**Kick-off: camera quadcopter with propeller guards**

Our distributors want a ready-to-fly camera quadcopter for beginners from 14 years up. They learn indoors and in the garden, crash often and want live pictures on their phones. We plan 100,000 a year. It is a cheap product, so cost decides wherever function allows.

**Targets**
- Size: at most 330 x 330 mm in plan with the guards on, and 70 mm high, to suit the gift box.
- Flying mass: at most 120 g.
- Battery: the pack that we already sell. It is one 3.7 V lithium polymer cell, 300 mAh, 32 x 25 x 6 mm, 8 g, 7.5 A at most, on a 35 mm lead with a keyed two-pin plug at 2.0 mm pitch. The owner swaps it without tools and charges it outside the craft.
- Flight: 7 minutes of hover on a charge, and it must still climb when the cell is down to 3.7 V.
- Control: our 2.4 GHz handset, 50 m range, with automatic height hold.
- Camera: facing forward, the 0.3 megapixel Wi-Fi module that our app supports. Its board is 17 x 16 mm, its lens 6.4 mm across, and it draws 0.25 A.
- Bumps: hitting a wall or door frame at 1 m/s, anywhere on a guard, must not bring guard and blades together or leave the guard bent.
- Falls: 0.5 m onto a hard floor must break nothing.
- A blocked propeller must not overheat motor, wiring or cell.
- The owner changes propellers and guards with one small screwdriver and can see which propeller goes where.
- The pilot can tell front from rear in poor light.

**Making it**

We have our own moulding hall, tool room and assembly lines. Regular suppliers cover electronics assembly, pressed, turned, headed and sintered metal, extrusions, springs, die cutting, thermoforming, small motors and standard hardware.

## Design

## What 99 g in the air asks for

I carry 85 g as the nominal flying mass, but my estimate by groups is heavier: covers and shells 40, motors 14, carriers 7, rotors 9, guards 11, boards 4, cell 8, camera 2 and screws 2 make 97 g, plus 2 g of wire. I size everything for 99 g.

- Hover: 0.099 x 9.81 / 4 = 0.24 N per rotor.
- Bump at 1 m/s: 0.5 x 0.099 x 1² = 0.05 J.
- Fall of 0.5 m: 0.099 x 9.81 x 0.5 = 0.49 J. If one foot takes it all and gives 3 mm, the mean force is about 160 N.

## Large, slow rotors

At equal thrust, power rises as the propeller shrinks, so I want a large one. A 108 mm propeller hovers at about 5,800 rpm and 2.3 mN m (estimate). A cheap 7 x 20 mm coreless motor gives 0.75 mN m steadily, so it needs gears.

| Choice | Alternative, at the limits | Why it loses |
|---|---|---|
| 108 mm propeller through 4:1 gears | Direct drive | Torque falls with diameter: 108 x 0.75 / 2.3 = 35 mm. That propeller needs three times the power and about 55,000 rpm; the motor reaches 48,000 unloaded |
| 108 mm | 130 mm, which still fits the box at 317 mm over guards | Hover torque becomes 2.3 x 130 / 108 = 2.8 mN m against 2.7 available |
| Guard on the outer side only | Full ring | The other 235 degrees of a 2 x 2.4 mm rim would add about 5 g to the craft, on sides that a flat wall cannot reach |
| Motor housing extended into a leg | Separate landing frame | The motor already hangs 20 mm below the shells' seam; 9 mm more tube and a foot reach the ground without another frame |

The rotors stand 152 mm apart in a square, which leaves 44 mm between neighbouring discs. Opposite rotors turn the same way, so the torque difference between the diagonals steers yaw.

## Four equal drives

A 10-tooth pinion drives a 40-tooth gear at module 0.4, on 0.4 x 50 / 2 = 10 mm centres.

| | Needed | Given |
|---|---|---|
| Steady torque at the rotor | 2.3 mN m | 0.75 x 4 x 0.9 = 2.7 mN m |
| Peak, fresh cell, 7,400 rpm | 3.9 mN m | 1.08 x 4 x 0.9 = 3.9 mN m |

The peak has no margin, so motor and propeller must be measured together on a fresh cell to show whether full throttle needs a cap. Tooth force is 1.08 / 2 = 0.54 N. Two oiled bronze bushes, 11 mm apart between centres, carry the shaft. The upper one sees about 0.75 N on 2 x 2 mm, or 0.19 MPa at 0.8 m/s. That is 0.15 MPa m/s, light duty against the 1.8 or so that oiled sintered bronze bears.

One carrier holds motor and bushes, so a single moulding sets the gear centres. Its motor tube runs on into the leg and ends in a soft foot. The motor's wires come out of its rear end, inside the closed leg, so they fold back up a duct beside the can.

## Keeping walls away from blades

Each guard fastens under its pod. Three ribbed spokes run level below the blades to a radius of 47 mm, then climb outside the tips, which they clear by about 9 mm. The rim starts 12.5 mm outside the tips. A wall straight ahead lies at 45 degrees to the arm, so thin horns carry the rim on to 62.5 degrees each side.

Two screws per guard pass through collar and shell floor into the carrier, so the same screws also hold the drive.

## Cell, door and camera under the belly

The cell lies under the middle of the craft in a 48 x 26 mm bay. The length beyond the cell takes the joined plugs and their leads. A 3 mm foam pad, squeezed to 2.2 mm, holds the cell still. The door hooks at the rear and opens 180 degrees by hand. Its hinge pins lie in lugs of the camera cover, which saves a hinge piece; the door comes off with that cover.

The camera sits at the nose. The belly's lowest point, the door's hinge, stays 17.6 mm off the ground.

## Current, wires and aerials

The flight board sits above the bay. It carries controller, inertial sensor, barometer, receiver and motor switches. A blocked motor would draw 3.7 / 0.74 = 5 A. The controller holds each motor to 1.75 A and stops all four after 0.3 s at that limit. Four at 1.75 A plus about 0.4 A for the rest is 7.4 A, only 1% inside the cell's 7.5 A. The shunts and their reading can err by more, so the limit must come down, yet stay above the 1.55 A of full throttle.

Ribs guide two motor wires and two light wires along each arm. Motor plugs have 1.5 mm pitch and light plugs 1.25 mm, so a motor's plug does not enter a light's socket. Both aerials are 31 mm quarter waves: the receiver's leaves the tail, the camera's lies under the canopy.

The arms hide their lenses from a pilot who looks down on the craft. Each light board therefore has a second lamp on its back, and a tinted guide brings that light through the arm's roof to a head 1 mm proud. The guide also holds board and lens down. A lamp of about 200 mcd at 10 mA, of which tint and guide leave a tenth, gives 0.02 / 50² = 8 millionths of a lux at 50 m, 40 times the 0.2 millionths that an eye needs at night (estimate).

## Materials and processes at 100,000 a year

Pieces that repeat on each arm reach 400,000, so moulds pay for nearly everything.

| Piece | Material, process | What this asks of the shape |
|---|---|---|
| Upper and lower shell, canopy | ABS, moulded, 0.9 to 1 mm | Open towards the seam or rim, drafted bosses |
| Battery door, camera cover | ABS, moulded | One slide for the door's hook; a lens slot open to the cover's rim |
| Carrier | ABS, moulded | Seats cored from above and below |
| Guard, propellers | PP, moulded | Bends where a stiffer plastic would crack |
| Main gear, pinion | PA6 and acetal, moulded | Teeth and bore in one mould half, to run true |
| Rotor shaft | Stainless steel 304, cold headed | Head formed from the wire, rolled knurl |
| Foot | TPE, moulded | Parted along its axis |
| Arm lenses, light guides | Tinted PC, moulded | Flange or shoulder trapped in the arm |
| Flight and light boards | FR4, etched and placed | |
| Battery pad, barometer foam | Foam, die cut | |

Bought in: motors, bushes, PTFE washers, cell, camera, switch, plugs and 28 tapping screws of 1.7 mm in two lengths.

## Assembly and repair

1. Press a pinion on each motor, then bushes, foot and motor into each carrier. Push the shaft up through the bushes and press on the gear.
2. Lay lenses, light boards and drives in the lower shell.
3. Screw down the flight board and plug in the arms. Fit the camera from below and plug it in.
4. Press the four light guides into the upper shell from inside, then close it with eight screws from below.
5. Lay in the cell with its plugs joined. Fit door, camera cover and canopy, then propellers and guards.

A propeller comes off with one screw and a guard with two. A worn main gear passes out through the pod's oval opening. A motor change means opening the shells.

## Check against the brief

| Target | Verdict |
|---|---|
| 330 x 330 x 70 mm | Met: 295 x 295 x 60 mm |
| 120 g | Met on the 99 g estimate; weigh the first shots |
| Given cell, swapped without tools | Met in size: 32 x 25 x 6 mm in a bay of 48 x 26 x 8.2 mm, behind a door that opens by hand. Its 7.5 A is safe only with the lower motor limit |
| 7 minutes of hover | **Missed**: 0.3 Ah x 3.7 V / 14 W = 4.8 minutes; expect 4 to 5. Would you take that, or a pack of at least 0.6 Ah in a bigger bay? It weighs about 8 g more, so 7 minutes take up to 0.3 x 7 / 4 x (107 / 99)^1.5 = 0.59 Ah |
| Climb at 3.7 V | To be tested: estimated thrust 137 g, 1.38 times the weight |
| 50 m range, height hold | To be tested |
| Camera | Module fits, facing forward; video to be tested |
| Bump at 1 m/s | **Missed** at the worst place: a post on one end of the rim brings spoke and blade together at about 0.8 m/s (estimate). There the guard must become at least (1 / 0.8)² = 1.6 times as stiff, through deeper outer spokes and wider horns; that adds mass, and whether it then stays off the blades and still springs back straight has to be tested |
| Fall of 0.5 m | **Missed** on paper: the mean force on one foot is already about 160 N, its peak about twice that, and by estimate the carrier yields at 160 N upward and at only 43 N across the leg. A longer, softer foot, thick enough not to buckle and therefore fitted once the drive is in the shell, must give more than 2 x 0.49 / 160 = 6.1 mm, and the leg must be made stronger sideways, by how much a sum for tilted landings and drop tests must show; 10 mm of height are free for it. Falls onto canopy, propellers or rim still have to be worked out |
| Blocked propeller | To be tested; it rests on the controller's program, which must also stop a motor blocked at low throttle, where it can draw more than its steady 1.1 A without reaching the limit |
| Screwdriver repairs, propellers told apart | Met: one dot or two under blades and arms |
| Front and rear | From below, green lights show in front and red behind, on 22 mA each against the guides' 10 mA. From above the light guides show the same colours, by estimate 40 times as bright as an eye needs at night at 50 m; both views at dusk to be tested |
| Low cost | Not costed; pieces, moulds and assembly must be priced before release |

Four weak spots remain. The given cell sets the flight time. A post that enters the gap of about 110 mm between the horns of two guards can touch the blades; longer horns would narrow it for some added mass, and I need your word on whether they must. A tilted landing loads the leg where it is weakest; the model below still lacks the changes to feet, legs and guards, and all of them hold up its release. Both kinds of propeller fit every hub, so only the dots prevent a mix-up.

design.py (build123d, millimetres) builds the pieces and their assembly, and ends with product, the parts list, where each made piece names the folder of its shop programs. Its other words: bodies: what moves as one, the first standing still; joins: how the copies of a body hold; joints: a tree, each at 0 in the pose drawn; after: joints that move first; holds_by: the pair that keeps a setting, or hand, or load; lifted: off the floor for this move; stops: copies that meet at the end of a range; couples: gears, screws, belts and cables; cables: drawn only; order: each copy with the way it comes from, and how far; show: about six seconds of the product at work; limbs: a latch, tab or flap that bends as part of its piece; yearly: how many are made in a year; spec: the ratings, loads, sizes and flows of such a product; turn: leaves its place by turning; drives: what moves each axis; tools: tool points with their payload; balances: it walks, flies, swims or balances. Part 1 of 2:

FILE: design.py
"""X15WF toy camera quadcopter with propeller guards. The nose points to +y.

Shells, covers and drive pieces are built with z = 0 at the seam of the two shells.
On an arm, u runs outward from the rotor axis and v across it.
"""
import math
from functools import cache

from build123d import *


# General
SEAM = 37  # height of the shells' seam above the floor
WALL, TOP_WALL = 1.0, 0.9  # the thinner one for upper shell and canopy
DRAFT = 0.6  # of bosses, ribs and bores
SPACING = 152  # from rotor to rotor
ARM = SPACING / math.sqrt(2)
ARM_ANGLES = (135, 45, -45, -135)
BLADE_ANGLES = (58, 89, 43, -20)
SPINS = (-1, 1, -1, 1)  # 1 is anticlockwise from above

# Tapping screws 1.7 and their bosses
SCREW_D, HEAD_D, HEAD_H = 1.7, 3.2, 1.4
SHORT_SCREW, LONG_SCREW = 5, 6
PILOT_D, CLEAR_D, BOSS_D = 1.35, 1.9, 3.6
SINK_D, TOWER_D, TOWER_FLOOR = 3.6, 5.4, 1.2  # sunk screw seats of the lower shell
LEAD_IN, PLAY = 0.3, 0.2  # the play is that of moulded pegs and pockets

# Plan of the X frame
POD_R, NECK_W, FLANK_R = 13.5, 17, 150
WAIST_R = 20
NECK_U = -math.sqrt((FLANK_R + POD_R) ** 2 - (FLANK_R + NECK_W / 2) ** 2)
RIDGE_W, RIDGE_FLARE_U, RIDGE_POD_R = 4, -54, 9.5
VENT_U, VENT_PITCH, VENT_W, VENT_SLANT = -34.5, 6.5, 1.2, 55
VENTS = ((4.5, 1.9), (4.4, 1.9), (4.6, 2.3), (5, 2.9), (5.4, 4), (6.2, 5.4))  # v and length of each

# Upper shell
RIM_H, RIM_IN = 1.8, 0.15
BAND_H, BAND_IN = 2.8, 1.4  # bevel along the edge
RIDGE_H, CROWN_H = 6, 8.2
CROWN_R, CROWN_NOSE_R, CROWN_NOSE_U, CROWN_LEAN = 11.2, 5.6, -20.4, 6
RAMP_U, RAMP_ANGLE, CROWN_BLEND = -15, 9, 0.7
OPENING_U, OPENING_A, OPENING_B = -2.2, 11.3, 9.3  # oval over the gears
DIMPLE_U, DIMPLE_D, DIMPLE_DEPTH = -31, 2.4, 0.15
DECK_H, DECK_IN = 3, 0.3  # ledge that the canopy stands on
DECK_WINDOWS = (  # right halves
    ((11.5, 30), (11, 39), (5, 53.5)),
    ((18.6, 10.8), (18, 19), (15, 26)),
    ((19, -4), (18, -19), (15, -26.2)),
    ((15.5, -30.2), (21, -43), (19, -50), (3, -60)),
)
PIN_SLOT, PIN_SLOT_Y = (10, 2.4), -1.2  # clears the slide switch's pins, under the canopy
PIP_D = 3.6  # stub of the sprue, under the canopy
SHIELD, SHIELD_AT, SHIELD_TURN = (0.9, 3.4), (-13.45, 3.1), -22  # rib that shuts the motor's wires off from the pinion
CLAMP_V = 10  # ribs that press on the carrier's ears

# Lower shell
LOWER_RIM_H, FLOOR_Z, FLOOR_IN = 1.6, -5, 3
TAIL_SCREW_U, ROOT_SCREW_U = -18, -67
TAB_US, TAB_V, TAB_H, TAB_PLAY, RIB_T = (-28, -59), 4.8, 1, 0.15, 0.9  # ribs that guide the wires and locate the upper shell
GUARD_SCREW_V = 7.4  # two screws clamp guard, floor and carrier together
GUARD_PEG_U, GUARD_PEG_D, GUARD_PEG_H = 7.5, 1.7, 2
HAND_DOT_D, HAND_DOT_H, HAND_DOT_PITCH, ARM_DOT_U = 1.4, 0.3, 2.6, -24  # one dot under clockwise propellers and their arms, two under the others
CANOPY_SCREWS = ((0, 49.5), (12, -47), (-12, -47))
BAY_W, BAY_FRONT, BAY_REAR, BAY_Z, BAY_WALL = 26, 16, -32, -13.2, 1.1
BAY_WINDOW, BAY_WINDOW_YS = (21, 12), (7, -9)
BAY_NOTCH, BAY_NOTCH_Y = (38, 2.2), -8  # in the side walls, for lifting the cell out
GATE_AT, GATE_D = (0, 17.7), 3.8  # post that takes the sprue, under the camera's cover
BELLY_VENT, BELLY_VENT_YS = (14, 1.8), (-41, -44.5, -48, -51.5)
CELL_STOP_Y, CELL_STOP_X = -17.8, 6
LEAD_HOLE, LEAD_HOLE_Y = (14, 11), 30.5  # passes the camera's plug
POWER_HOLE, POWER_HOLE_AT = (9, 6.5), (2, -22)  # passes the power socket
AERIAL_HOLE, AERIAL_HOLE_D = (-17, -42), 3

# Canopy: right half of its plan, then rows along y
CANOPY_PLAN = ((7.2, 57), (14.5, 40), (16.8, 36), (21.5, 19), (25.8, 8), (30, -12), (27, -34), (22, -52), (4, -63.8))
SKIRT_LEAN, CANOPY_TOP = 11, 24
BACK = ((-68, 6), (-52, 13.2), (-36, 17.6), (-20, 19.6), (-2, 20.1), (16, 19.3), (32, 17), (46, 12.8), (60, 6.8))  # y and height of the back
BACK_HALVES = (14, 14, 14, 14, 14, 14, 13.4, 9.6, 4.6)  # half width of the dome at each row
DOME_RISE, CHEEK_SLOPE = 0.32, 0.5
COWL_PLAN = ((0, -35), (14, -42), (14, 7.5), (35, -18), (35, -67), (0, -67))
COWL_BEVELS = (0.4, 0.4, 4.6, 0, 0, 0)  # by how much each side draws in towards the top
COWL_RISE, COWL_SLOPE = 2.3, 0.38
# Raised strips on the back: rows of y, half width and height above it
SPINE, SPINE_NOSE = ((-40, 5.2, 1), (-25, 5.2, 1.4), (-10, 5.2, 1.6), (5, 5.2, 1.6), (20, 5.2, 1.6), (35, 5.2, 1.3)), (33, 12)  # and the tip and length of its pointed nose
CREST, CREST_NOSE = ((-22, 1.9, 2.7), (-9, 1.9, 2.85), (4, 1.9, 2.9), (17, 1.9, 2.7)), (16.5, 6)
HATCH = ((-26, 3.5, 3.8), (-24, 4.5, 3.7), (-19.5, 1.4, 3.1))
SCOOP = ((-38.5, 4, 1.9), (-25, 4, 2.9))
POCKET = ((-37.3, 4, 2), (-25, 4, 2.9), (-21.5, 2.4, 3.2))  # cores out scoop and hatch
KEEL = ((-67, 6.5, 3.6), (-60, 6.5, 3.5), (-53, 6.5, 3.3), (-46, 6.5, 3), (-39, 3.6, 2.7))  # its two facets meet in a crease
NOSE_RIB = ((31, 0.9, 0.5), (40, 0.9, 0.5), (49, 0.9, 0.5), (58, 0.9, 0.5))
POST_BORE_L = 7.6
BUTTON_Y, BUTTON_D = -22, 2.8
INTAKE_PLAN, INTAKE_RISE = ((17.5, 1.5), (22.5, 5), (27, 10.5), (33, -14)), 0.7
TAIL_Y, TAIL_R = -57, 9
TAIL_VENT_X, TAIL_VENT_Y, TAIL_VENT = 8.5, -55.3, (6.6, 1.2)
PRONG_PLAN, PRONG_H = ((1.8, 62), (6.2, 60.8), (7.1, 56.3)), 2
NOTCH_W, NOTCH_Y = 3.6, 57.3  # between the prongs, with a round root

# Coreless motor 7 x 20 and its spur stage
MOTOR_D, MOTOR_L, MOTOR_SHAFT_D, MOTOR_SHAFT_OUT = 7, 20, 1, 5
MODULE, PINION_TEETH, GEAR_TEETH = 0.4, 10, 40
SHIFT, ADDENDUM, BACKLASH, PRESSURE_ANGLE = 0.3, 0.9, 0.1, 20
RATIO = GEAR_TEETH / PINION_TEETH
MOTOR_U = -MODULE * (PINION_TEETH + GEAR_TEETH) / 2
MOTOR_Z = -0.4  # the can's front face
PINION_Z, PINION_H, PINION_BORE = 0.5, 3.5, 0.95  # moulded 0.05 under the motor's shaft
GEAR_Z, GEAR_H, GEAR_WEB, GEAR_RIM_R = 1.3, 2.2, 1, 6.4
GEAR_HOLES, GEAR_HOLE_D, GEAR_HOLE_R = 5, 2.4, 4.4
STEM_D, STEM_FLATS, STEM_TOP, STEM_KEYED = 4.2, 3.4, 14, 4.5
END_PLAY = 0.3  # left when the shaft bottoms in the gear's bore
SHAFT_D, SHAFT_TOP, SHAFT_SEAT_D, SHAFT_HEAD_D, SHAFT_HEAD_H = 1.96, 6.4, 1.8, 3.4, 0.7
KNURL_D, KNURL_L = 1.85, 5  # stepped down so that the rolled knurl passes the bushes
BUSH_BORE, BUSH_D, BUSH_L = 2, 4, 2
WASHER_BORE, WASHER_D, WASHER_T = 2.1, 3.8, 0.4

# Carrier and foot
PLATE_T, TAIL_T, EAR_W, EAR_V, GUSSET_T = 1, 1.4, 4.2, 11.3, 1.25
PRESS, RIB_PRESS = 0.04, 0.09  # interference of the round seats, and of the ribs on the motor
MOTOR_TUBE_D, MOUTH_D, RIB_ANGLE = 9.3, 7.4, 8  # and the width of the ribs that grip the can
LEDGE_Z, LEDGE_W = MOTOR_Z - MOTOR_L, 0.6  # the motor goes in from above and stands on a ledge
BEARING_TUBE_D, BEARING_TUBE_L, BEARING_BORE = 6, 13, 3.3
DUCT_R, DUCT_D, DUCT_ANGLE = 4, 2.1, 135  # the motor's wires lie folded up beside its can
DUCT_L, DUCT_NOTCH = 23.8, 3.8  # they leave the duct sideways, under the carrier's top
LEG_L, LEG_D, LEG_FLOOR_Z = 29.6, 6.6, -25.4
SPIGOT_D, FOOT_NECK_D, FOOT_BARB, FOOT_BARB_L = 4.6, 2.8, 0.5, 1.8  # the foot's barb snaps through the leg's floor
FOOT_D, FOOT_TIP_D = 6.2, 4.2
SPIGOT_L, FOOT_L = LEG_L + LEG_FLOOR_Z - WALL, SEAM - LEG_L

# Propeller: plan of a blade, then radius, blade angle, thickness and camber of its sections
PROP_R, ROOT_HALF, LEAD_TIP_V, LEAD_ROUND_R = 54, 5.5, -4.6, 46.5
ROOT_R, KINK_R, KINK_V, TRAIL_TIP_V = 6, 13.5, 11, 5.3
BLADE = ((0, 0, 1.6, 0.2), (6.5, 12, 1.35, 0.45), (14, 20, 1.15, 0.8), (24, 21, 1, 0.9), (34, 19, 0.9, 0.8), (44, 16, 0.85, 0.7), (51, 14, 0.82, 0.6), (55, 13, 0.8, 0.5))
BLADE_EDGE, BLADE_Z = 0.6, 0.4
HUB_D, HUB_H, HUB_SINK_D = 8, 2.6, 5.4
HUB_UNDER, HUB_FLOOR, SLEEVE_D, SLEEVE_L, SLEEVE_PLAY = 1.4, 1.2, 6.1, 4, 0.1
GATE_RELIEF_W, GATE_RELIEF_H = 1.2, 0.5  # groove across the hub's seat for the stub of the main gear's gate
BLADE_DOT_R, BLADE_DOT_Z = 8, -0.6

# Guard
RIM_R0, RIM_R1, RIM_ANGLE, RIM_END_ANGLE = 66.5, 71.6, 41.8, 44.5
HORN_W, HORN_ANGLE = 2, 62.5
MID_SPOKE_W, SPOKE_W, SPOKE_ANGLE, SPOKE_V, SPOKE_BLEND = 5, 4, 32.5, 8.8, 1.5
SLOT_ANGLES, SLOT_R, SLOT = (14, 31.5), 69.2, (5.6, 2)
BLOCK_W, BLOCK_R, BLOCK_RISE = 6.5, 73.5, 0.7
MARK_ANGLE, MARK_D = 39, 1.8
GUARD_T, GUARD_RIB, RIM_DEPTH = 0.9, 1.1, 2.4
ROOT_DEPTH, KNEE_DEPTH, NECK_DEPTH = 5.4, 4.6, 2.8  # of the spokes with their ribs, at the collar, at the knee and under the rim
GUARD_TOP, KNEE_R, CLIMB, NECK_R = 14, 15, 68, 2.5  # the spokes stay level under the blades and climb outside their tips
COLLAR_R0, COLLAR_R1, COLLAR_BACK, COLLAR_T = 4.8, 10.6, -3.2, 1.6

# Battery, door and plugs
CELL = (25, 32, 6)  # 602530 pouch with its protection board
CELL_Y = -0.8
PAD, PAD_CORNER = (18, 10, 3), 1.5
DOOR_T, HINGE_Y, HINGE_PIN_D, KNUCKLE_W, CHEEK_T, LUG_T, LUG_R = 1, 16.2, 2, 20, 1.6, 1.8, 2.1
DOOR_Z, FLANGE_H = BAY_Z - DOOR_T, 3  # the door's flanges lap over the bay's walls and keep it from bowing
HOOK_W, HOOK_T, HOOK_PROUD, HOOK_BARB, HOOK_NOSE, HOOK_SWING = 7, 1.05, 0.8, 1, 2, 5.6
THUMB_H, THUMB_PROUD, THUMB_T = 6, 2.2, 1.2  # ridge on the hook for a fingertip
CATCH_Z, RAMP_RUN = 2, 3  # the catch tops a ramp that follows the hook's swing
POWER_SOCKET, POWER_PLUG, POWER_PITCH, POWER_DEPTH = (6, 4.5, 6), (4.6, 3.1, 10), 2, 4.5
POWER_Y, POWER_Z = -28.2, -9.1  # plug and socket are joined in the fingers, then laid behind the cell on their leads
LEAD_R, LEAD_X = 3.6, 8.6  # radius and place of the leads' turns

# Camera and its cover
COVER_PLAN, COVER_Z, COVER_R, COVER_LEAN = ((12.5, 6), (12.5, 31), (8, 46)), -18.5, 3, 1.5
COVER_REAR, COVER_EAR_T = 19.5, 1.2
COVER_SCREWS = ((15.5, 23), (-15.5, 23))
COVER_VENT, COVER_VENT_YS = (9, 1.2), (27, 30, 33)
WIFI, WIFI_Y, WIFI_Z = (17, 16, 0.8), 28, -9.8
WIFI_SCREW, WIFI_PEG, WIFI_PEG_D = (6.2, 22.6), (-6.2, 22.6), 1.7
LENS_Z, LENS_D, LENS_FRONT, SENSOR, SENSOR_Y = -11.5, 6.4, 46.8, (8, 4, 8), 41.6
LENS_SLOT_W, LENS_SLOT_DRAFT = LENS_D + PLAY, 2  # the lens lies in a slot of the cover, which a tongue of the lower shell closes
HINGE_Z, DOOR_OPEN = (DOOR_Z + COVER_Z) / 2, 180  # open, the door lies flat on the cover

# Arm lights
LIGHT_U, LIGHT_LENS, LIGHT_FLANGE, LIGHT_DROP = -43.5, (17, 5.6), 0.9, 2.2
LIGHT_BOARD, LIGHT_PADS = (17, 5, 0.8), ((-5.6, -0.8), (-5.6, 0.8))  # plus, then minus
LIGHT_BOARD_CORNER, LIGHT_HOLE_D = 1, 0.6
LIGHT_Z = FLOOR_Z + WALL
LIGHT_TOP = LIGHT_Z + WALL + LIGHT_BOARD[2]
GUIDE_D, GUIDE_SHOULDER_D, GUIDE_PROUD = 2.4, 3.6, 1  # a light guide in the upper shell holds each light down
LAMP_ROOM_D, LAMP_ROOM_H = 2.2, 0.8  # clears the lamp on the light board's back, 1.6 x 0.8 x 0.6

# Flight board
BOARD, BOARD_Z, BOARD_CORNER, BOARD_HOLE_D = (40, 34, 0.8), 0.4, 2, 2
BOARD_SCREWS, BOARD_PEGS = ((17, 8), (-17, -8)), ((17, -8), (-17, 8))
BOARD_TOP = BOARD_Z + BOARD[2]
SOCKET_L, SOCKET_H, SOCKET_PIN_BACK, SOCKET_PIN_D, SOCKET_HOLE_D = 6, 3.7, 4.7, 0.45, 0.65  # side entry
SOCKET_PITCH, LIGHT_PITCH = 1.5, 1.25  # ZH 1.5 for motors and camera; a motor's plug does not enter a light's smaller socket
PLUG_IN, PLUG_OUT, PLUG_H = 3.6, 1.4, 2.5
MOTOR_SOCKET_X, LIGHT_SOCKET_X, SOCKET_Y = 14, 8, 17.5
SWITCH_X, SWITCH_HOLE_D = 17.4, 0.9
POWER_PADS, POWER_HOLE_D = ((1.6, -14.5), (-1.6, -14.5)), 1.1
AERIAL_PADS, AERIAL_PAD_D = ((-3.6, -15.6), (-5.1, -15.6)), 0.6  # core and screen of the aerial's coaxial lead
BARO_AT, BARO_FOAM, BARO_PAD_Z = (-7.3, 8.3), (6, 6, 3), 4.45  # the upper shell presses the foam on the sensor's port
MOTOR_WIRE, LIGHT_WIRE, POWER_WIRE, AERIAL_WIRE, COAX = 0.8, 0.5, 1.2, 0.7, 1.1
LOOP_R = 2.7  # of the motor's wires under its can
AERIAL_TIP = (-42.5, -57, -10.5)

# Slide switch
SLIDE_SWITCH_L = 8.5  # body length along the travel
SLIDE_SWITCH_W = 3.7  # body width
SLIDE_SWITCH_H = 3.5  # body height, along the lever
SLIDE_SWITCH_TURN = 0  # 0: lever up from the board, 90: lever level with the board
SLIDE_SWITCH_MID = 1.75  # height of the body's middle above the board
SLIDE_SWITCH_LEVER = 5  # how far the lever stands out
SLIDE_SWITCH_LEVER_X = 2  # lever size along the travel
SLIDE_SWITCH_LEVER_Y = 1.5  # lever size across
SLIDE_SWITCH_TRAVEL = 2  # travel from one position to the next
SLIDE_SWITCH_WAYS = 2  # positions
SLIDE_SWITCH_PINS = [[-2.5, 0], [0, 0], [2.5, 0]]  # pins' places on the board, x and y
SLIDE_SWITCH_PEGS = []  # x of the frame's solder legs, if it has them
SLIDE_SWITCH_PIN = 0.6  # pin width

ON_FLOOR = (Align.CENTER, Align.CENTER, Align.MIN)
HANGING = (Align.CENTER, Align.CENTER, Align.MAX)


def tan(angle):
    return math.tan(math.radians(angle))


def turned(x, y, angle):
    c, s = math.cos(math.radians(angle)), math.sin(math.radians(angle))
    return x * c - y * s, x * s + y * c


def on_arm(angle, u, v=0, z=0, turn=0):
    return Location((*turned(ARM + u, v, angle), z), (0, 0, angle + turn))


def on_arms(u=0, v=0, z=0, turn=0):
    return [on_arm(angle, u, v, z, turn) for angle in ARM_ANGLES]


def both_sides(half):
    """A whole plan from its right half."""
    return [*half, *((-x, y) for x, y in reversed(half))]


def drawn_in(points, by):
    """The polygon with each side moved inward; by is one distance, or one for each side."""
    points = [Vector(*p) for p in points]
    ways = [(b - a).normalized() for a, b in zip(points, points[1:] + points[:1])]
    hand = math.copysign(1, sum(a.cross(b).Z for a, b in zip(points, points[1:] + points[:1])))
    by = by if isinstance(by, (tuple, list)) else [by] * len(points)
    corners = [p + (ways[i] * by[i - 1] - ways[i - 1] * by[i]) * (hand / ways[i - 1].cross(ways[i]).Z) for i, p in enumerate(points)]
    return [(c.X, c.Y) for c in corners]


def flat_plan(points, z, corner=0):
    with BuildSketch(Plane.XY.offset(z)) as plan:
        with BuildLine():
            Polyline(*points, close=True)
        make_face()
        if corner:
            fillet(plan.vertices(), corner)
    return plan.sketch


def peg(d, z0, z1, draft=DRAFT):
    """A round boss or core pin, d across at z0, that narrows towards z1."""
    plane = Plane((0, 0, z0), z_dir=(0, 0, z1 - z0))
    return Solid.make_cone(d / 2, d / 2 - abs(z1 - z0) * tan(draft), abs(z1 - z0), plane)


def pilot(z0, z1, d=PILOT_D, draft=0):
    """A cored hole from its mouth at z0, with a lead-in."""
    way = math.copysign(LEAD_IN, z1 - z0)
    with BuildPart() as hole:
        with BuildSketch(Plane.XZ):
            mouth = d / 2 + abs(z1 - z0) * tan(draft)
            Polygon((0, z0), (mouth + LEAD_IN, z0), (mouth, z0 + way), (d / 2, z1), (0, z1), align=None)
        revolve(axis=Axis.Z)
    return hole.part


def rib(x0, x1, y0, y1, z0, z1, draft=DRAFT):
    """A block that narrows from z0 towards z1."""
    root = ((x0, y0), (x1, y0), (x1, y1), (x0, y1))
    with BuildPart() as block:
        loft([flat_plan(root, z0), flat_plan(drawn_in(root, abs(z1 - z0) * tan(draft)), z1)], ruled=True)
    return block.part


# ---------------------------------------------------------------- X frame


def arm_half_width(u):
    return NECK_W / 2 + FLANK_R - math.sqrt(FLANK_R**2 - (u - NECK_U) ** 2)


def cross_plan(z, waist, root, flare, pod, tip):
    """The edges of a four-armed outline through the points of one flank: tangent arcs, or a line from root to flare where these are level."""
    edges = []
    for angle in ARM_ANGLES:
        at = lambda x, y: Vector(*turned(x, y, angle), z)
        edges.append(Edge.make_three_point_arc(at(root.X, root.Y), at(waist.X, waist.Y), at(root.Y, root.X)))
        edges.append(Edge.make_three_point_arc(at(pod.X, pod.Y), at(tip, 0), at(pod.X, -pod.Y)))
        for side in (1, -1):
            a, b, c = (at(p.X, side * p.Y) for p in (root, flare, pod))
            outer = Edge.make_tangent_arc(c, turned(-pod.Y, side * (pod.X - ARM), angle), b)
            edges += [outer, Edge.make_line(b, a) if root.Y == flare.Y else Edge.make_tangent_arc(b, outer % 1, a)]
    return edges


def ruled_loft(*plans):
    """A solid ruled from each edge of one plan to the same edge of the next."""
    sides = [Shell.make_loft([Wire([a]), Wire([b])], ruled=True).face() for low, high in zip(plans, plans[1:]) for a, b in zip(low, high)]
    return Solid(Shell([Face(Wire(plans[0])), *sides, Face(Wire(plans[-1]))])).fix()


def edge_plan(z, inset):
    """The frame's outline, drawn in by inset."""
    centre, axis, diagonal = Vector(ARM + NECK_U, NECK_W / 2 + FLANK_R), Vector(ARM, 0), Vector(1, 1).normalized()
    along = centre.dot(diagonal)
    waist_centre = diagonal * (along - math.sqrt((FLANK_R - WAIST_R) ** 2 - centre.length**2 + along**2))
    root, pod = (centre + (p - centre).normalized() * (FLANK_R + inset) for p in (waist_centre, axis))
    flare = centre + (Vector(ARM + RIDGE_FLARE_U, arm_half_width(RIDGE_FLARE_U)) - centre).normalized() * (FLANK_R + inset)
    return cross_plan(z, waist_centre - diagonal * (WAIST_R + inset), root, flare, pod, ARM + POD_R - inset)


def ridge_plan(z, inset):
    half, r = RIDGE_W / 2 - inset, RIDGE_POD_R - inset
    flare_r = (RIDGE_FLARE_U**2 + half**2 - r**2) / (2 * (r - half))
    pod = Vector(ARM, 0) + Vector(RIDGE_FLARE_U, half + flare_r).normalized() * r
    waist = Vector(1, 1) * (half + WAIST_R * (1 - math.sqrt(0.5)))
    return cross_plan(z, waist, Vector(half + WAIST_R, half), Vector(ARM + RIDGE_FLARE_U, half), pod, ARM + r)


def hull_plan(z, inset):
    return flat_plan(drawn_in(both_sides(CANOPY_PLAN), inset), z)


@cache
def arm_roofs(wall=0):
    """The arms above the seam: rim, bevel and two facets up to the ridge. With wall: the room inside."""
    with BuildPart() as roofs:
        add(ruled_loft(edge_plan(-wall, 0.9 * wall), edge_plan(RIM_H - 0.45 * wall, RIM_IN + wall),
                       edge_plan(BAND_H - 0.9 * wall, BAND_IN + 0.55 * wall), ridge_plan(RIDGE_H - wall, 0.3 * wall)))
    return roofs.part


def crown_plan(z, wall):
    grow = (CROWN_H - z) * tan(CROWN_LEAN) - wall
    slant = math.degrees(math.asin((CROWN_R - CROWN_NOSE_R) / -CROWN_NOSE_U))
    big, small = CROWN_R + grow, CROWN_NOSE_R + grow
    a, b = Vector(turned(0, big, slant)), Vector(turned(0, small, slant)) + Vector(CROWN_NOSE_U, 0)
    with BuildSketch(Plane.XY.offset(z)) as plan:
        with BuildLine():
            ThreePointArc((a.X, -a.Y), (big, 0), a)
            Line(a, b)
            ThreePointArc(b, (CROWN_NOSE_U - small, 0), (b.X, -b.Y))
            Line((b.X, -b.Y), (a.X, -a.Y))
        make_face()
    return plan.sketch


def pod_crown(wall):
    """The teardrop over a drive, with a ramp down to the arm."""
    with BuildPart() as crown:
        extrude(crown_plan(RIM_H - wall, wall), amount=CROWN_H - RIM_H, dir=(0, 0, 1), taper=CROWN_LEAN)
        split(bisect_by=Plane((RAMP_U, 0, CROWN_H - wall), z_dir=(-tan(RAMP_ANGLE), 0, 1)), keep=Keep.BOTTOM)
        if not wall:
            fillet([e for e in crown.edges() if e.bounding_box().min.Z > RIM_H + 1 and (e.center() - Vector(RAMP_U, 0, CROWN_H)).length > 1], CROWN_BLEND)
    return crown.part


@cache
def upper_skin(wall=0):
    with BuildPart() as skin:
        add(arm_roofs(wall))
        loft([hull_plan(-wall, DECK_IN + wall), hull_plan(DECK_H - wall, DECK_IN + RIM_IN + wall)], ruled=True)
        with Locations(*on_arms()):
            add(pod_crown(wall))
    return skin.part


@cache
def lower_skin(wall=0):
    """The tray below the seam. With wall: the room inside, which reaches above the seam."""
    top = 4 * wall
    levels = ((top, wall - top * RIM_IN / LOWER_RIM_H), (0.35 * wall - LOWER_RIM_H, RIM_IN + wall), (FLOOR_Z + wall, FLOOR_IN + 0.5 * wall))
    with BuildPart() as skin:
        add(ruled_loft(*(edge_plan(z, inset) for z, inset in levels)))
        loft([hull_plan(z, DECK_IN + inset) for z, inset in levels], ruled=True)
    return skin.part


def vent_plan(count):
    with BuildSketch() as plan:
        for k, (v, length) in enumerate(VENTS[:count]):
            for side in (1, -1):
                with Locations(*on_arms(VENT_U - k * VENT_PITCH, side * v, turn=side * VENT_SLANT)):
                    SlotOverall(length, VENT_W)
    return plan.sketch


@cache
def make_upper_shell():
    with BuildPart() as fittings:
        with Locations(*on_arms(TAIL_SCREW_U), *on_arms(ROOT_SCREW_U)):
            add(peg(BOSS_D + 0.2, CROWN_H, 0))
        for side in (0, 180):
            with Locations(*on_arms(turn=side)):
                add(rib(-0.55, 0.55, CLAMP_V, POD_R, CROWN_H, 0))
        with Locations(BARO_AT):
            add(peg(BARO_FOAM[0] + 1, CROWN_H, BARO_PAD_Z))
        with Locations(*on_arms(*SHIELD_AT, turn=SHIELD_TURN)):
            add(rib(-SHIELD[0] / 2, SHIELD[0] / 2, -SHIELD[1] / 2, SHIELD[1] / 2, CROWN_H, 0))
        add(upper_skin(TOP_WALL / 2), mode=Mode.INTERSECT)
    with BuildPart() as shell:
        add(upper_skin())
        add(upper_skin(TOP_WALL), mode=Mode.SUBTRACT)
        add(fittings.part)
        with Locations(*on_arms(LIGHT_U)):
            Cylinder((GUIDE_D - PRESS) / 2, CROWN_H, align=ON_FLOOR, mode=Mode.SUBTRACT)  # seat of the light guide
        add(peg(PIP_D, RIDGE_H - WALL / 2, CROWN_H, 3))
        with BuildSketch(Plane.XY.offset(RIDGE_H - WALL / 2)):
            with Locations(*on_arms(OPENING_U)):
                Ellipse(OPENING_A, OPENING_B)
        extrude(amount=CROWN_H, mode=Mode.SUBTRACT)
        extrude(vent_plan(len(VENTS)), amount=CROWN_H, mode=Mode.SUBTRACT)
        for window in DECK_WINDOWS:
            extrude(flat_plan(both_sides(window), 0, 2), amount=CROWN_H, dir=(0, 0, 1), mode=Mode.SUBTRACT)
        with BuildSketch(), Locations((SWITCH_X, PIN_SLOT_Y)):
            SlotOverall(*PIN_SLOT, rotation=90)
        extrude(amount=CROWN_H, mode=Mode.SUBTRACT)
        with Locations(*on_arms(DIMPLE_U, z=RIDGE_H - DIMPLE_DEPTH)):
            Cone(DIMPLE_D / 2 - 0.4, DIMPLE_D / 2, 2 * DIMPLE_DEPTH, align=ON_FLOOR, mode=Mode.SUBTRACT)
        for u, roof in ((TAIL_SCREW_U, CROWN_H + (TAIL_SCREW_U - RAMP_U) * tan(RAMP_ANGLE)), (ROOT_SCREW_U, RIDGE_H)):
            with Locations(*on_arms(u)):
                add(pilot(0, roof - WALL), mode=Mode.SUBTRACT)
    return shell.part


DUCT = Location((MOTOR_U, 0), DUCT_ANGLE)  # on the motor's axis, with x through the duct
HOOK_Y = BAY_REAR - BAY_WALL - HOOK_PROUD  # outer face of the door's hook, at its root
HOOK_LEAN = (CATCH_Z - BAY_Z) * tan(DRAFT)
CATCH_Y = HOOK_Y - HOOK_LEAN - PLAY
HOOK_SLOT_W, HOOK_STOP_Y = HOOK_W + 1.5, HOOK_Y + HOOK_T + 1  # the slot's edge keeps the hook from being bent too far


def towers():
    """Place and top of each sunk screw seat."""
    return ([(place, -TAIL_T) for place in on_arms(TAIL_SCREW_U)] + [(place, 0) for place in on_arms(ROOT_SCREW_U)]
            + [(Location(at), DECK_H) for at in CANOPY_SCREWS])


def bay_block(grow, z0, z1):
    """The battery bay, grown all round at z0 and narrowing towards z1."""
    with BuildPart() as block:
        with BuildSketch(Plane((0, (BAY_FRONT + BAY_REAR) / 2, z0), x_dir=(1, 0, 0), z_dir=(0, 0, z1 - z0))):
            RectangleRounded(BAY_W + 2 * grow, BAY_FRONT - BAY_REAR + 2 * grow, 1 + grow)
        extrude(amount=abs(z1 - z0), taper=DRAFT)
    return block.part


def carrier_passage():
    """The carrier's two tubes fit it closely, which locates them and takes side blows on the leg."""
    with BuildSketch() as plan:
        Circle(BEARING_TUBE_D / 2 + PLAY / 4)
        with Locations((MOTOR_U, 0)):
            Circle(MOTOR_TUBE_D / 2 + PLAY / 4)
        with Locations(DUCT * Location((DUCT_R, 0))):
            Circle(DUCT_D / 2 + WALL + 2 * PLAY)
        Rectangle(-MOTOR_U, GUSSET_T + 2 * WALL, align=(Align.MAX, Align.CENTER))
    return plan.sketch


def hand_dots(spin):
    """Offsets of the dots that pair a propeller with its drive."""
    return [k * HAND_DOT_PITCH for k in range(1 if spin < 0 else 2)]


def lens_tongue():
    """Closes the cover's slot over the camera's lens."""
    front, half = COVER_PLAN[-1][1], LENS_SLOT_W / 2 - PLAY / 2
    with BuildPart() as tongue:
        add(rib(-half, half, front - WALL - 0.1, front, FLOOR_Z + WALL / 2, LENS_Z + 2))
        with Locations((0, front, LENS_Z)):
            Cylinder(LENS_SLOT_W / 2, 4 * WALL, rotation=(90, 0, 0), mode=Mode.SUBTRACT)
    return tongue.part


@cache
def make_lower_shell():
    sunk = FLOOR_Z + WALL / 2  # bosses and ribs start inside the floor
    with BuildPart() as fittings:
        for place, top in towers():
            with Locations(place):
                add(peg(TOWER_D + 0.2, FLOOR_Z, top))
        for side in (0, 180):
            for u in TAB_US:
                with Locations(*on_arms(u, turn=side)):
                    add(rib(-RIB_T / 2, RIB_T / 2, TAB_V, arm_half_width(u) - TOP_WALL - TAB_PLAY, FLOOR_Z, TAB_H))
                    add(rib(-RIB_T / 2 - 0.1, RIB_T / 2 + 0.1, TAB_V + 0.5, arm_half_width(u), FLOOR_Z, -0.2))
        with Locations(*on_arms()):
            add(rib(CLAMP_V - 1, POD_R - TOP_WALL - TAB_PLAY, -RIB_T / 2, RIB_T / 2, FLOOR_Z, TAB_H))
            add(rib(CLAMP_V - 0.5, POD_R, -RIB_T / 2 - 0.1, RIB_T / 2 + 0.1, FLOOR_Z, -0.2))
        with Locations(*BOARD_SCREWS, *BOARD_PEGS):
            add(peg(BOSS_D + 0.1, FLOOR_Z, BOARD_Z))
        with Locations(*BOARD_PEGS):
            add(peg(BOARD_HOLE_D - 0.2, BOARD_Z, BOARD_TOP))
            add(peg(BOARD_HOLE_D - 0.2, BOARD_TOP, BOARD_TOP + 0.5, 30))
        with Locations(*COVER_SCREWS):
            add(peg(BOSS_D + 0.1, FLOOR_Z, -0.5))
        add(lower_skin(0.8 * WALL), mode=Mode.INTERSECT)
    with BuildPart() as bay:
        add(bay_block(BAY_WALL + 0.1, sunk, BAY_Z))
        add(bay_block(0.1, BAY_Z, sunk), mode=Mode.SUBTRACT)
        with Locations(GATE_AT):
            add(peg(GATE_D, sunk, BAY_Z, 1))
        add(rib(-CELL_STOP_X, CELL_STOP_X, CELL_STOP_Y - 0.55, CELL_STOP_Y + 0.55, sunk, FLOOR_Z - CELL[2] + 0.5))
        add(rib(-BAY_W, BAY_W, BAY_NOTCH_Y - BAY_NOTCH[0] / 2, BAY_NOTCH_Y + BAY_NOTCH[0] / 2, BAY_Z, BAY_Z + BAY_NOTCH[1], 45), mode=Mode.SUBTRACT)
        add(rib(-BAY_W, BAY_W, BAY_REAR - 3, BAY_NOTCH_Y, BAY_Z, BAY_Z + PLAY), mode=Mode.SUBTRACT)  # the door goes this far past its catch, and the pad presses it back
        add(rib(-HOOK_SLOT_W / 2 - 0.4, HOOK_SLOT_W / 2 + 0.4, BAY_REAR - 3, BAY_REAR + 2, BAY_Z, sunk), mode=Mode.SUBTRACT)
    with BuildPart() as shell:
        add(lower_skin())
        add(lower_skin(WALL), mode=Mode.SUBTRACT)
        add(fittings.part)
        add(bay.part)
        with Locations(WIFI_SCREW):
            add(peg(BOSS_D + 0.1, sunk, WIFI_Z + WIFI[2]))
            add(pilot(WIFI_Z + WIFI[2], FLOOR_Z + WALL), mode=Mode.SUBTRACT)
        with Locations(WIFI_PEG):
            add(peg(WIFI_PEG_D + 1, sunk, WIFI_Z + WIFI[2]))
            add(peg(WIFI_PEG_D, WIFI_Z + WIFI[2], WIFI_Z))
            add(peg(WIFI_PEG_D - 0.05, WIFI_Z, WIFI_Z - 0.7, 30))
        add(lens_tongue())
        back = SENSOR_Y - SENSOR[1] / 2 - PLAY / 2  # a rib backs the image sensor
        add(rib(-SENSOR[0] / 2, SENSOR[0] / 2, back - WALL, back, sunk, WIFI_Z + WIFI[2] + PLAY))
        with Locations(*(on_arm(angle, ARM_DOT_U - along) for angle, spin in zip(ARM_ANGLES, SPINS) for along in hand_dots(spin))):
            add(peg(HAND_DOT_D, FLOOR_Z, FLOOR_Z - HAND_DOT_H, 20))
        for place, top in towers():
            with Locations(place):
                add(peg(SINK_D + 0.2, FLOOR_Z, top - TOWER_FLOOR), mode=Mode.SUBTRACT)
                with Locations((0, 0, top)):
                    Cylinder(CLEAR_D / 2, TOWER_FLOOR, align=HANGING, mode=Mode.SUBTRACT)
        with Locations(*COVER_SCREWS):
            add(pilot(FLOOR_Z, 0), mode=Mode.SUBTRACT)
        with Locations(*BOARD_SCREWS):
            add(pilot(BOARD_Z, BOARD_TOP - SHORT_SCREW - 0.5), mode=Mode.SUBTRACT)
        with BuildSketch(Plane.XY.offset(FLOOR_Z)):
            add(vent_plan(4))
            with Locations(*on_arms()):
                add(carrier_passage())
            with Locations(*on_arms(GUARD_PEG_U), *on_arms(0, GUARD_SCREW_V), *on_arms(0, -GUARD_SCREW_V)):
                Circle(CLEAR_D / 2)
            with Locations(*on_arms(LIGHT_U)):
                SlotOverall(LIGHT_LENS[0] + PLAY, LIGHT_LENS[1] + PLAY)
            with Locations(*((0, y) for y in BAY_WINDOW_YS)):
                RectangleRounded(*BAY_WINDOW, 2)
            with Locations((0, LEAD_HOLE_Y)):
                RectangleRounded(*LEAD_HOLE, 1.5)
            with Locations(AERIAL_HOLE):
                Circle(AERIAL_HOLE_D / 2)
            with Locations((SWITCH_X, 0)):
                RectangleRounded(SLIDE_SWITCH_LEVER_Y + 1, SLIDE_SWITCH_LEVER_X + SLIDE_SWITCH_TRAVEL + 1, 0.4)
            with Locations(POWER_HOLE_AT):
                RectangleRounded(*POWER_HOLE, 1.5)
            with Locations(*((0, y) for y in BELLY_VENT_YS)):
                SlotOverall(*BELLY_VENT)
            with Locations((0, CATCH_Y - RAMP_RUN)):
                Rectangle(HOOK_SLOT_W, HOOK_STOP_Y - CATCH_Y + RAMP_RUN, align=(Align.CENTER, Align.MIN))
        extrude(amount=-FLOOR_Z - TAIL_T, mode=Mode.SUBTRACT)
        with BuildSketch(Plane.YZ):  # ramp and catch of the door's hook
            foot, top = CATCH_Y - RAMP_RUN, CATCH_Z
            Polygon((foot, FLOOR_Z), (CATCH_Y, top - 0.3), (CATCH_Y, top), (CATCH_Y - WALL, top), (foot - WALL - 0.1, FLOOR_Z), align=None)
        extrude(amount=HOOK_SLOT_W / 2, both=True)
    return shell.part


# ---------------------------------------------------------------- canopy


@cache
def back_line():
    return Edge.make_spline([Vector(0, y, z) for y, z in BACK], parameters=[y - BACK[0][0] for y, _ in BACK])


def back_height(y):
    return back_line().geom_adaptor().Value(y - BACK[0][0]).Z()


def arch(y, half, top, rise, flare, drop, floor=None, creased=False):
    """A section across the canopy: an arc or two facets over the middle, and a straight flank down each side."""
    edge = top - rise
    with BuildSketch(Plane.XZ.offset(-y)) as section:
        with BuildLine():
            (Polyline if creased else ThreePointArc)((-half, edge), (0, top), (half, edge))
            foot = edge - drop
            sides = [(half, edge), (half + flare, foot)] + ([(half + flare, floor)] if floor else [])
            Polyline(*both_sides(sides))
        make_face()
    return section.sketch


def moulding(rows, crown, nose=None, wall=0, creased=False):
    """A raised strip along the back; crown is its camber as a share of the half width."""
    with BuildPart() as strip:
        loft([arch(y, half - wall, back_height(y) + up - 1.1 * wall, crown * (half - wall), 0.6, 4, creased=creased) for y, half, up in rows], ruled=len(rows) < 4)
        if nose:
            tip, half = nose[0] - 1.5 * wall, rows[0][1] + 0.7 - wall
            with BuildSketch():
                with BuildLine():
                    Polyline(*both_sides(((half, tip - nose[1] - 2), (half, rows[0][0] - 1))))
                    for side in (1, -1):
                        TangentArc((side * half, tip - nose[1] - 2), (0, tip), tangent=(0, 1))
                make_face()
            extrude(amount=CANOPY_TOP, dir=(0, 0, 1), mode=Mode.INTERSECT)
    return strip.part


def cheek_plan(points, up):
    """A plan laid on a plane that slopes with the right cheek."""
    height = back_height(0) + (CHEEK_SLOPE - DOME_RISE) * BACK_HALVES[0] + up
    return Face(Wire.make_polygon([(x, y, height - CHEEK_SLOPE * x) for x, y in points]))


def cowl(wall):
    """The right side cowl, which runs on into the tail."""
    sides = [wall] * (len(COWL_PLAN) - 1) + [0]
    sides[2] *= 1.8  # the long bevel
    plan = drawn_in(COWL_PLAN, sides)
    with BuildPart() as top:
        for y, z in BACK[:6]:
            ridge = z + COWL_RISE - 1.15 * wall
            with BuildSketch(Plane.XZ.offset(-y)):
                Polygon((-1, ridge + COWL_SLOPE), (-1, -20), (40, -20), (40, ridge - 40 * COWL_SLOPE), align=None)
        loft()
    with BuildPart() as side:
        loft([cheek_plan(drawn_in(plan, [-0.25] * (len(plan) - 1) + [0]), -24), cheek_plan(plan, -0.3), cheek_plan(drawn_in(plan, COWL_BEVELS), 4.4)], ruled=True)
        add(top.part, mode=Mode.INTERSECT)
    return side.part


@cache
def canopy_skin(wall=0):
    """The canopy's body, standing on the deck. With wall: the room inside."""
    base = DECK_H - wall
    with BuildPart() as skirt:
        loft([hull_plan(z, (z - DECK_H) * tan(SKIRT_LEAN) + 1.03 * wall) for z in (base, CANOPY_TOP)], ruled=True)
        with Locations((0, TAIL_Y)):
            add(peg(2 * (TAIL_R - wall), base, CANOPY_TOP, 6))
    with BuildPart() as skin:
        loft([arch(y, half, z - 1.27 * wall, DOME_RISE * half, 36 - half, (36 - half) * CHEEK_SLOPE, -18) for (y, z), half in zip(BACK, BACK_HALVES)])
        right = cowl(wall)
        add(right)
        mirror(right, Plane.YZ)
        add(moulding(KEEL, 0.4, wall=1.1 * wall, creased=True))
        add(moulding(SPINE[bool(wall):], 0.14, SPINE_NOSE, wall))
        if wall:
            add(moulding(POCKET, 0.42, wall=wall))
        else:
            for strip in ((CREST, 0.25, CREST_NOSE), (HATCH, 0.38), (SCOOP, 0.42), (NOSE_RIB, 0.15)):
                add(moulding(*strip))
            intake = loft([cheek_plan(INTAKE_PLAN, -1.5), cheek_plan(drawn_in(INTAKE_PLAN, 0.4), INTAKE_RISE)], ruled=True)
            mirror(intake, Plane.YZ)
            with Locations((0, BUTTON_Y)):
                add(peg(BUTTON_D + 0.4, back_height(BUTTON_Y) + 2, back_height(BUTTON_Y) + 3.6, 10))
        add(skirt.part, mode=Mode.INTERSECT)
    return skin.part


@cache
def make_canopy():
    with BuildPart() as posts:
        with Locations(*CANOPY_SCREWS):
            add(peg(BOSS_D + 0.4, CANOPY_TOP, DECK_H))
        add(canopy_skin(TOP_WALL / 2), mode=Mode.INTERSECT)
    with BuildPart() as prongs:
        plan = both_sides(PRONG_PLAN)
        loft([flat_plan(plan, DECK_H), flat_plan(drawn_in(plan, 0.25), DECK_H + PRONG_H)], ruled=True)
        with BuildSketch(Plane.XY.offset(DECK_H)), Locations((0, NOTCH_Y + 2 * NOTCH_W)):
            SlotOverall(4 * NOTCH_W, NOTCH_W, rotation=90)
        extrude(amount=PRONG_H, mode=Mode.SUBTRACT)
    with BuildPart() as canopy:
        add(canopy_skin())
        add(prongs.part)
        add(canopy_skin(TOP_WALL), mode=Mode.SUBTRACT)
        add(posts.part)
        with Locations((0, 0, 0.1)):
            add(arm_roofs(), mode=Mode.SUBTRACT)
        with BuildSketch(Plane.XY.offset(DECK_H + 4)):
            with Locations((TAIL_VENT_X, TAIL_VENT_Y), (-TAIL_VENT_X, TAIL_VENT_Y)):
                SlotOverall(*TAIL_VENT, rotation=90)
        extrude(amount=CANOPY_TOP, mode=Mode.SUBTRACT)
        with Locations(*CANOPY_SCREWS):
            add(pilot(DECK_H, DECK_H + POST_BORE_L), mode=Mode.SUBTRACT)
    return canopy.part


# ---------------------------------------------------------------- drive


def motor_bore():
    """A drafted bore that grips the can all round at the ledge and by three straight ribs from there up; under the ledge, room for the wires and the foot's barb."""
    bottom, seat, mouth = (MOTOR_D - PRESS) / 2, (MOTOR_D - RIB_PRESS) / 2, MOUTH_D / 2
    with BuildPart() as bore:
        with BuildSketch(Plane.XZ):
            Polygon((0, 0), (mouth, 0), (bottom, LEDGE_Z), (bottom - LEDGE_W, LEDGE_Z), (LEG_D / 2 - WALL + 0.3, LEG_FLOOR_Z), (0, LEG_FLOOR_Z), align=None)
        revolve(axis=Axis.Z)
        for k in range(3):
            with BuildSketch(Plane.XZ.rotated((0, 0, 60 + 120 * k + RIB_ANGLE / 2))):
                Polygon((seat, LEDGE_Z), (seat, -3 * LEAD_IN), (mouth, -LEAD_IN), (mouth, LEDGE_Z), align=None)
            revolve(axis=Axis.Z, revolution_arc=-RIB_ANGLE, mode=Mode.SUBTRACT)
    return bore.part


def leg_outside():
    foot = MOTOR_TUBE_D / 2 + LEDGE_Z * tan(DRAFT)
    with BuildPart() as leg:
        with BuildSketch(Plane.XZ):
            Polygon((0, 0), (MOTOR_TUBE_D / 2, 0), (foot, LEDGE_Z - 0.4), (foot - LEDGE_W, LEDGE_Z - 1.4), (LEG_D / 2, -LEG_L), (0, -LEG_L), align=None)
        revolve(axis=Axis.Z)
    return leg.part


@cache
def make_carrier():
    """Motor tube, leg and bearing tube under a ribbed deck, which three screws hold."""
    floor = FLOOR_Z + WALL
    reach, slant = math.hypot(MOTOR_U, GUARD_SCREW_V), math.degrees(math.atan2(GUARD_SCREW_V, -MOTOR_U))
    with BuildPart() as carrier:
        with BuildSketch():
            SlotOverall(2 * EAR_V, EAR_W, rotation=90)
            Polygon((0, -GUARD_SCREW_V - 2), (0, GUARD_SCREW_V + 2), (MOTOR_U, 2), (MOTOR_U, -2), align=None)
        extrude(amount=-PLATE_T, taper=2)
        with BuildSketch():
            with Locations(((TAIL_SCREW_U + MOTOR_U) / 2, 0)):
                SlotCenterToCenter(MOTOR_U - TAIL_SCREW_U, TOWER_D)
        extrude(amount=-TAIL_T, taper=2)
        add(peg(BEARING_TUBE_D, 0, -BEARING_TUBE_L))
        with Locations(DUCT):
            add(leg_outside())
            with Locations((DUCT_R, 0)):
                add(peg(DUCT_D + 2 * WALL + 0.3, 0, -DUCT_L - WALL))
        add(rib(MOTOR_U, 0, -GUSSET_T / 2, GUSSET_T / 2, 0, -BEARING_TUBE_L + 1))
        add(rib(-GUSSET_T / 2, GUSSET_T / 2, -GUARD_SCREW_V, GUARD_SCREW_V, 0, floor + PLAY))
        for side in (1, -1):
            with Locations(Location((MOTOR_U, 0), side * slant)):
                add(rib(0, reach, -GUSSET_T / 2, GUSSET_T / 2, 0, floor + PLAY))
            with Locations((0, side * GUARD_SCREW_V)):
                add(peg(BOSS_D + 0.1, 0, floor))
                add(pilot(floor, 0, draft=DRAFT), mode=Mode.SUBTRACT)
        with Locations(DUCT):
            add(motor_bore(), mode=Mode.SUBTRACT)
            with Locations((DUCT_R, 0)):
                add(peg(DUCT_D + 0.4, 0, -DUCT_L), mode=Mode.SUBTRACT)
            add(rib(0, DUCT_R, -DUCT_D / 2 + 0.1, DUCT_D / 2 - 0.1, LEDGE_Z, -DUCT_L), mode=Mode.SUBTRACT)
            add(rib(DUCT_R, 2 * DUCT_R, -DUCT_D / 2, DUCT_D / 2, 0, -DUCT_NOTCH), mode=Mode.SUBTRACT)
            add(pilot(-LEG_L, SPIGOT_L - LEG_L, SPIGOT_D, DRAFT), mode=Mode.SUBTRACT)
            add(pilot(SPIGOT_L - LEG_L, LEG_FLOOR_Z, FOOT_NECK_D), mode=Mode.SUBTRACT)
        add(pilot(0, -BUSH_L, BUSH_D - PRESS), mode=Mode.SUBTRACT)
        add(pilot(-BEARING_TUBE_L, BUSH_L - BEARING_TUBE_L, BUSH_D - PRESS), mode=Mode.SUBTRACT)
        add(peg(BEARING_BORE, 0, -BEARING_TUBE_L), mode=Mode.SUBTRACT)
        with Locations((TAIL_SCREW_U, 0)):
            Hole(CLEAR_D / 2)
    return carrier.part


@cache
def make_foot():
    """A soft tip that cushions the landing; z = 0 is its shoulder."""
    r, neck, top = SPIGOT_D / 2, FOOT_NECK_D / 2, SPIGOT_L + WALL
    with BuildPart() as foot:
        with BuildSketch(Plane.XZ) as section:
            Polygon((0, -FOOT_L), (FOOT_TIP_D / 2, -FOOT_L), (FOOT_D / 2, -1.2), (FOOT_D / 2, 0), (r, 0), (r, SPIGOT_L - LEAD_IN), (r - LEAD_IN, SPIGOT_L), (neck, SPIGOT_L),
                    (neck, top), (neck + FOOT_BARB, top), (neck + FOOT_BARB, top + 0.4), (neck - LEAD_IN, top + FOOT_BARB_L), (0, top + FOOT_BARB_L), align=None)
            fillet([v for v in section.vertices() if v.X > 1 and v.Y < 0.1 - FOOT_L], 1.6)
        revolve(axis=Axis.Z)
    return foot.part


def toothed(teeth, shift, thinned):
    """Involute spur outline with a tooth on +x."""
    pitch = MODULE * teeth / 2
    base, tip, root = pitch * math.cos(math.radians(PRESSURE_ANGLE)), pitch + MODULE * (ADDENDUM + shift), pitch - MODULE * (1.25 - shift)
    involute = lambda r: math.degrees(math.tan(math.acos(base / r)) - math.acos(base / r))
    half = math.degrees((MODULE * (math.pi / 2 + 2 * shift * tan(PRESSURE_ANGLE)) - thinned) / (2 * pitch)) + involute(pitch)
    flank = [(root, half)] + [(r, half - involute(r)) for r in (base + (tip - base) * k / 4 for k in range(5))]
    step = 360 / teeth
    with BuildSketch() as outline:
        with BuildLine():
            for k in range(teeth):
                rising, falling = ([turned(r, 0, k * step + side * a) for r, a in flank] for side in (-1, 1))
                Spline(*rising)
                ThreePointArc(rising[-1], turned(tip, 0, k * step), falling[-1])
                Spline(*falling)
                ThreePointArc(falling[0], turned(root, 0, (k + 0.5) * step), turned(root, 0, (k + 1) * step - half))
        make_face()
    return outline.sketch


@cache
def make_pinion():
    with BuildPart() as pinion:
        extrude(toothed(PINION_TEETH, SHIFT, 0), amount=PINION_H, dir=(0, 0, 1))
        add(pilot(0, PINION_H, PINION_BORE), mode=Mode.SUBTRACT)
    return pinion.part


def keyed_plan(z, play=0):
    with BuildSketch(Plane.XY.offset(z)) as plan:
        Circle((STEM_D + play) / 2 - 0.1)
        Rectangle(2 * STEM_D, STEM_FLATS + play, mode=Mode.INTERSECT)
    return plan.sketch

@cache
def make_main_gear():
    with BuildPart() as gear:
        with BuildSketch(Plane.XY.offset(GEAR_Z)):
            add(toothed(GEAR_TEETH, -SHIFT, BACKLASH))
        extrude(amount=GEAR_H, dir=(0, 0, 1))
        add(peg(2 * GEAR_RIM_R, GEAR_Z, GEAR_Z + GEAR_H - GEAR_WEB, 3), mode=Mode.SUBTRACT)
        add(peg(STEM_D, GEAR_Z + GEAR_H, END_PLAY))
        add(peg(STEM_D + 0.15, GEAR_Z + GEAR_H, STEM_TOP - STEM_KEYED))
        extrude(keyed_plan(STEM_TOP - STEM_KEYED), amount=STEM_KEYED, dir=(0, 0, 1))
        chamfer(gear.faces().sort_by(Axis.Z)[-1].edges(), 0.2)
        with PolarLocations(GEAR_HOLE_R, GEAR_HOLES):
            Hole(GEAR_HOLE_D / 2)
        add(pilot(END_PLAY, SHAFT_TOP, SHAFT_SEAT_D), mode=Mode.SUBTRACT)
        add(pilot(STEM_TOP, STEM_TOP + HUB_FLOOR - LONG_SCREW - 0.8), mode=Mode.SUBTRACT)
    return gear.part


SHAFT_HEAD_Z = -BEARING_TUBE_L - WASHER_T
SHAFT_PROFILE = ((0, SHAFT_HEAD_Z - SHAFT_HEAD_H), (SHAFT_HEAD_D / 2 - 0.2, SHAFT_HEAD_Z - SHAFT_HEAD_H), (SHAFT_HEAD_D / 2, SHAFT_HEAD_Z - SHAFT_HEAD_H + 0.2),
                 (SHAFT_HEAD_D / 2, SHAFT_HEAD_Z), (SHAFT_D / 2, SHAFT_HEAD_Z), (SHAFT_D / 2, 0), (KNURL_D / 2, END_PLAY),
                 (KNURL_D / 2, SHAFT_TOP - LEAD_IN), (KNURL_D / 2 - 0.2, SHAFT_TOP), (0, SHAFT_TOP))


@cache
def make_rotor_shaft():
    with BuildPart() as shaft:
        with BuildSketch(Plane.XZ):
            Polygon(*SHAFT_PROFILE, align=None)
        revolve(axis=Axis.Z)
    return shaft.part


def blade_sections():
    """For the clockwise propeller, from tip to tip: x, three points (y, z) of the camber line, and the thickness."""
    rows = []
    for r, angle, thick, camber in BLADE:
        lead = -ROOT_HALF + (LEAD_TIP_V + ROOT_HALF) * r / LEAD_ROUND_R - 0.4
        trail = min(KINK_V + (TRAIL_TIP_V - KINK_V) * (r - KINK_R) / (PROP_R - KINK_R) + 0.6, ROOT_HALF + 0.4 + r * 0.55)
        line = [(y, BLADE_Z - y * tan(angle) + up - camber / 2) for y, up in ((lead, 0), ((lead + trail) / 2, camber), (trail, 0))]
        rows.append((r, line, thick))
    return [(-r, [(-y, z) for y, z in reversed(line)], thick) for r, line, thick in rows[:0:-1]] + rows


@cache
def plain_propeller():
    """The clockwise one, without its dots; z = 0 lies on the top of the gear's stem."""
    with BuildPart() as propeller:
        for x, (a, m, b), thick in blade_sections():
            with BuildSketch(Plane.YZ.offset(x)):
                with BuildLine():
                    upper, lower = (ThreePointArc((a[0], a[1] + s * BLADE_EDGE / 2), (m[0], m[1] + s * thick / 2), (b[0], b[1] + s * BLADE_EDGE / 2)) for s in (1, -1))
                    Line(upper @ 1, lower @ 1)
                    Line(lower @ 0, upper @ 0)
                make_face()
        loft()
        with BuildSketch():
            with BuildLine():
                for s in (1, -1):
                    lead = Line((-s * ROOT_R, -s * ROOT_HALF), (s * LEAD_ROUND_R, s * LEAD_TIP_V))
                    Spline(lead @ 1, (s * (PROP_R - 2.3), s * (LEAD_TIP_V + 2.8)), (s * PROP_R, s * TRAIL_TIP_V), tangents=((s, 0), (0, s)))
                    Polyline((s * PROP_R, s * TRAIL_TIP_V), (s * KINK_R, s * KINK_V), (s * ROOT_R, s * ROOT_HALF))
            make_face()
        extrude(amount=10, both=True, mode=Mode.INTERSECT)
        add(peg(HUB_D, -HUB_UNDER, HUB_H))
        add(peg(SLEEVE_D, -HUB_UNDER, -SLEEVE_L))
        add(peg(HUB_SINK_D, HUB_H, HUB_FLOOR, 5), mode=Mode.SUBTRACT)
        extrude(keyed_plan(0, SLEEVE_PLAY), amount=SLEEVE_L, dir=(0, 0, -1), mode=Mode.SUBTRACT)
        with BuildSketch():
            add(keyed_plan(0, SLEEVE_PLAY))
            Rectangle(2 * STEM_D, GATE_RELIEF_W, mode=Mode.INTERSECT)
        extrude(amount=GATE_RELIEF_H, dir=(0, 0, 1), mode=Mode.SUBTRACT)
        add(peg(STEM_D + 0.4, -SLEEVE_L, 0.7 - SLEEVE_L, 45), mode=Mode.SUBTRACT)
        Hole(CLEAR_D / 2)
    return propeller.part


def marked_propeller(spin):
    with BuildPart() as propeller:
        if spin < 0:
            add(plain_propeller())
        else:
            mirror(plain_propeller(), Plane.XZ)
        with Locations(*((side * (BLADE_DOT_R + along), 0) for side in (1, -1) for along in hand_dots(spin))):
            add(peg(HAND_DOT_D + 0.2, BLADE_Z, BLADE_DOT_Z, 10))
    return propeller.part


@cache
def make_clockwise_propeller():
    return marked_propeller(-1)


@cache
def make_anticlockwise_propeller():
    return marked_propeller(1)


# ---------------------------------------------------------------- guard


CLIMB_L = (GUARD_TOP - FLOOR_Z - (KNEE_R + NECK_R) * (1 - math.cos(math.radians(CLIMB)))) / math.sin(math.radians(CLIMB))  # the straight between knee and neck
KNEE_START = RIM_R0 - 0.4 - (KNEE_R + NECK_R) * math.sin(math.radians(CLIMB)) - CLIMB_L * math.cos(math.radians(CLIMB))


def on_knee(slope, depth, beyond=0):
    """Radius and height of the point at a depth under the spokes' upper face, where this has that slope, and so far on along its tangent."""
    return Vector(KNEE_START, FLOOR_Z + KNEE_R) + Vector(turned(beyond, -KNEE_R - depth, slope))


def guard_dish(depth):
    """All that lies more than depth under the upper face of collar, spokes and rim."""
    start, neck, rim = on_knee(0, depth), on_knee(CLIMB, depth, CLIMB_L), Vector(RIM_R0 - 0.4, GUARD_TOP - depth)
    with BuildPart() as dish:
        with BuildSketch(Plane.XZ):
            with BuildLine():
                knee = TangentArc(start, on_knee(CLIMB, depth), tangent=(1, 0))
                Line(knee @ 1, neck)
                TangentArc(rim, neck, tangent=(-1, 0))
                Polyline(rim, (BLOCK_R + 2, rim.Y), (BLOCK_R + 2, -SEAM), (0, -SEAM), (0, start.Y), start)
            make_face()
        revolve(axis=Axis.Z)
    return dish.part.rotate(Axis.Z, 180)


def spoke_rib(v, angle):
    """The drafted rib under a spoke that starts at v beside the rotor axis."""
    start, way, across = Vector(0, v), Vector(turned(1, 0, angle)), Vector(turned(0, 1, angle))
    level, turn, last = KNEE_START - COLLAR_R1 + GUARD_RIB / 2, math.radians(CLIMB) * KNEE_R, CLIMB_L + 2.5
    stations = ([(0, -level * k / 8, KNEE_DEPTH + (ROOT_DEPTH - 0.1 - KNEE_DEPTH) * k / 8) for k in range(8, 0, -1)]
                + [(CLIMB * k / 5, 0, KNEE_DEPTH + (NECK_DEPTH - KNEE_DEPTH) * turn * k / 5 / (turn + last)) for k in range(5)]
                + [(CLIMB, last * k / 3, KNEE_DEPTH + (NECK_DEPTH - KNEE_DEPTH) * (turn + last * k / 3) / (turn + last)) for k in range(4)])
    with BuildPart() as web:
        for slope, beyond, depth in stations:
            r, z, _ = on_knee(slope, 0, beyond)
            at = start + way * (math.sqrt(start.dot(way) ** 2 + r**2 - v**2) - start.dot(way)) + Vector(0, 0, z)
            ahead, up = turned(1, 0, slope)
            with BuildSketch(Plane(at, x_dir=across, z_dir=way * ahead + Vector(0, 0, up))):
                Polygon(*both_sides(((GUARD_RIB / 2, -depth), (GUARD_RIB / 2 + 0.08, -GUARD_T / 2 - 0.1))), align=None)
        loft()
        split(bisect_by=Plane.XY.offset(GUARD_TOP - GUARD_T / 2 - 0.1), keep=Keep.BOTTOM)
    return web.part
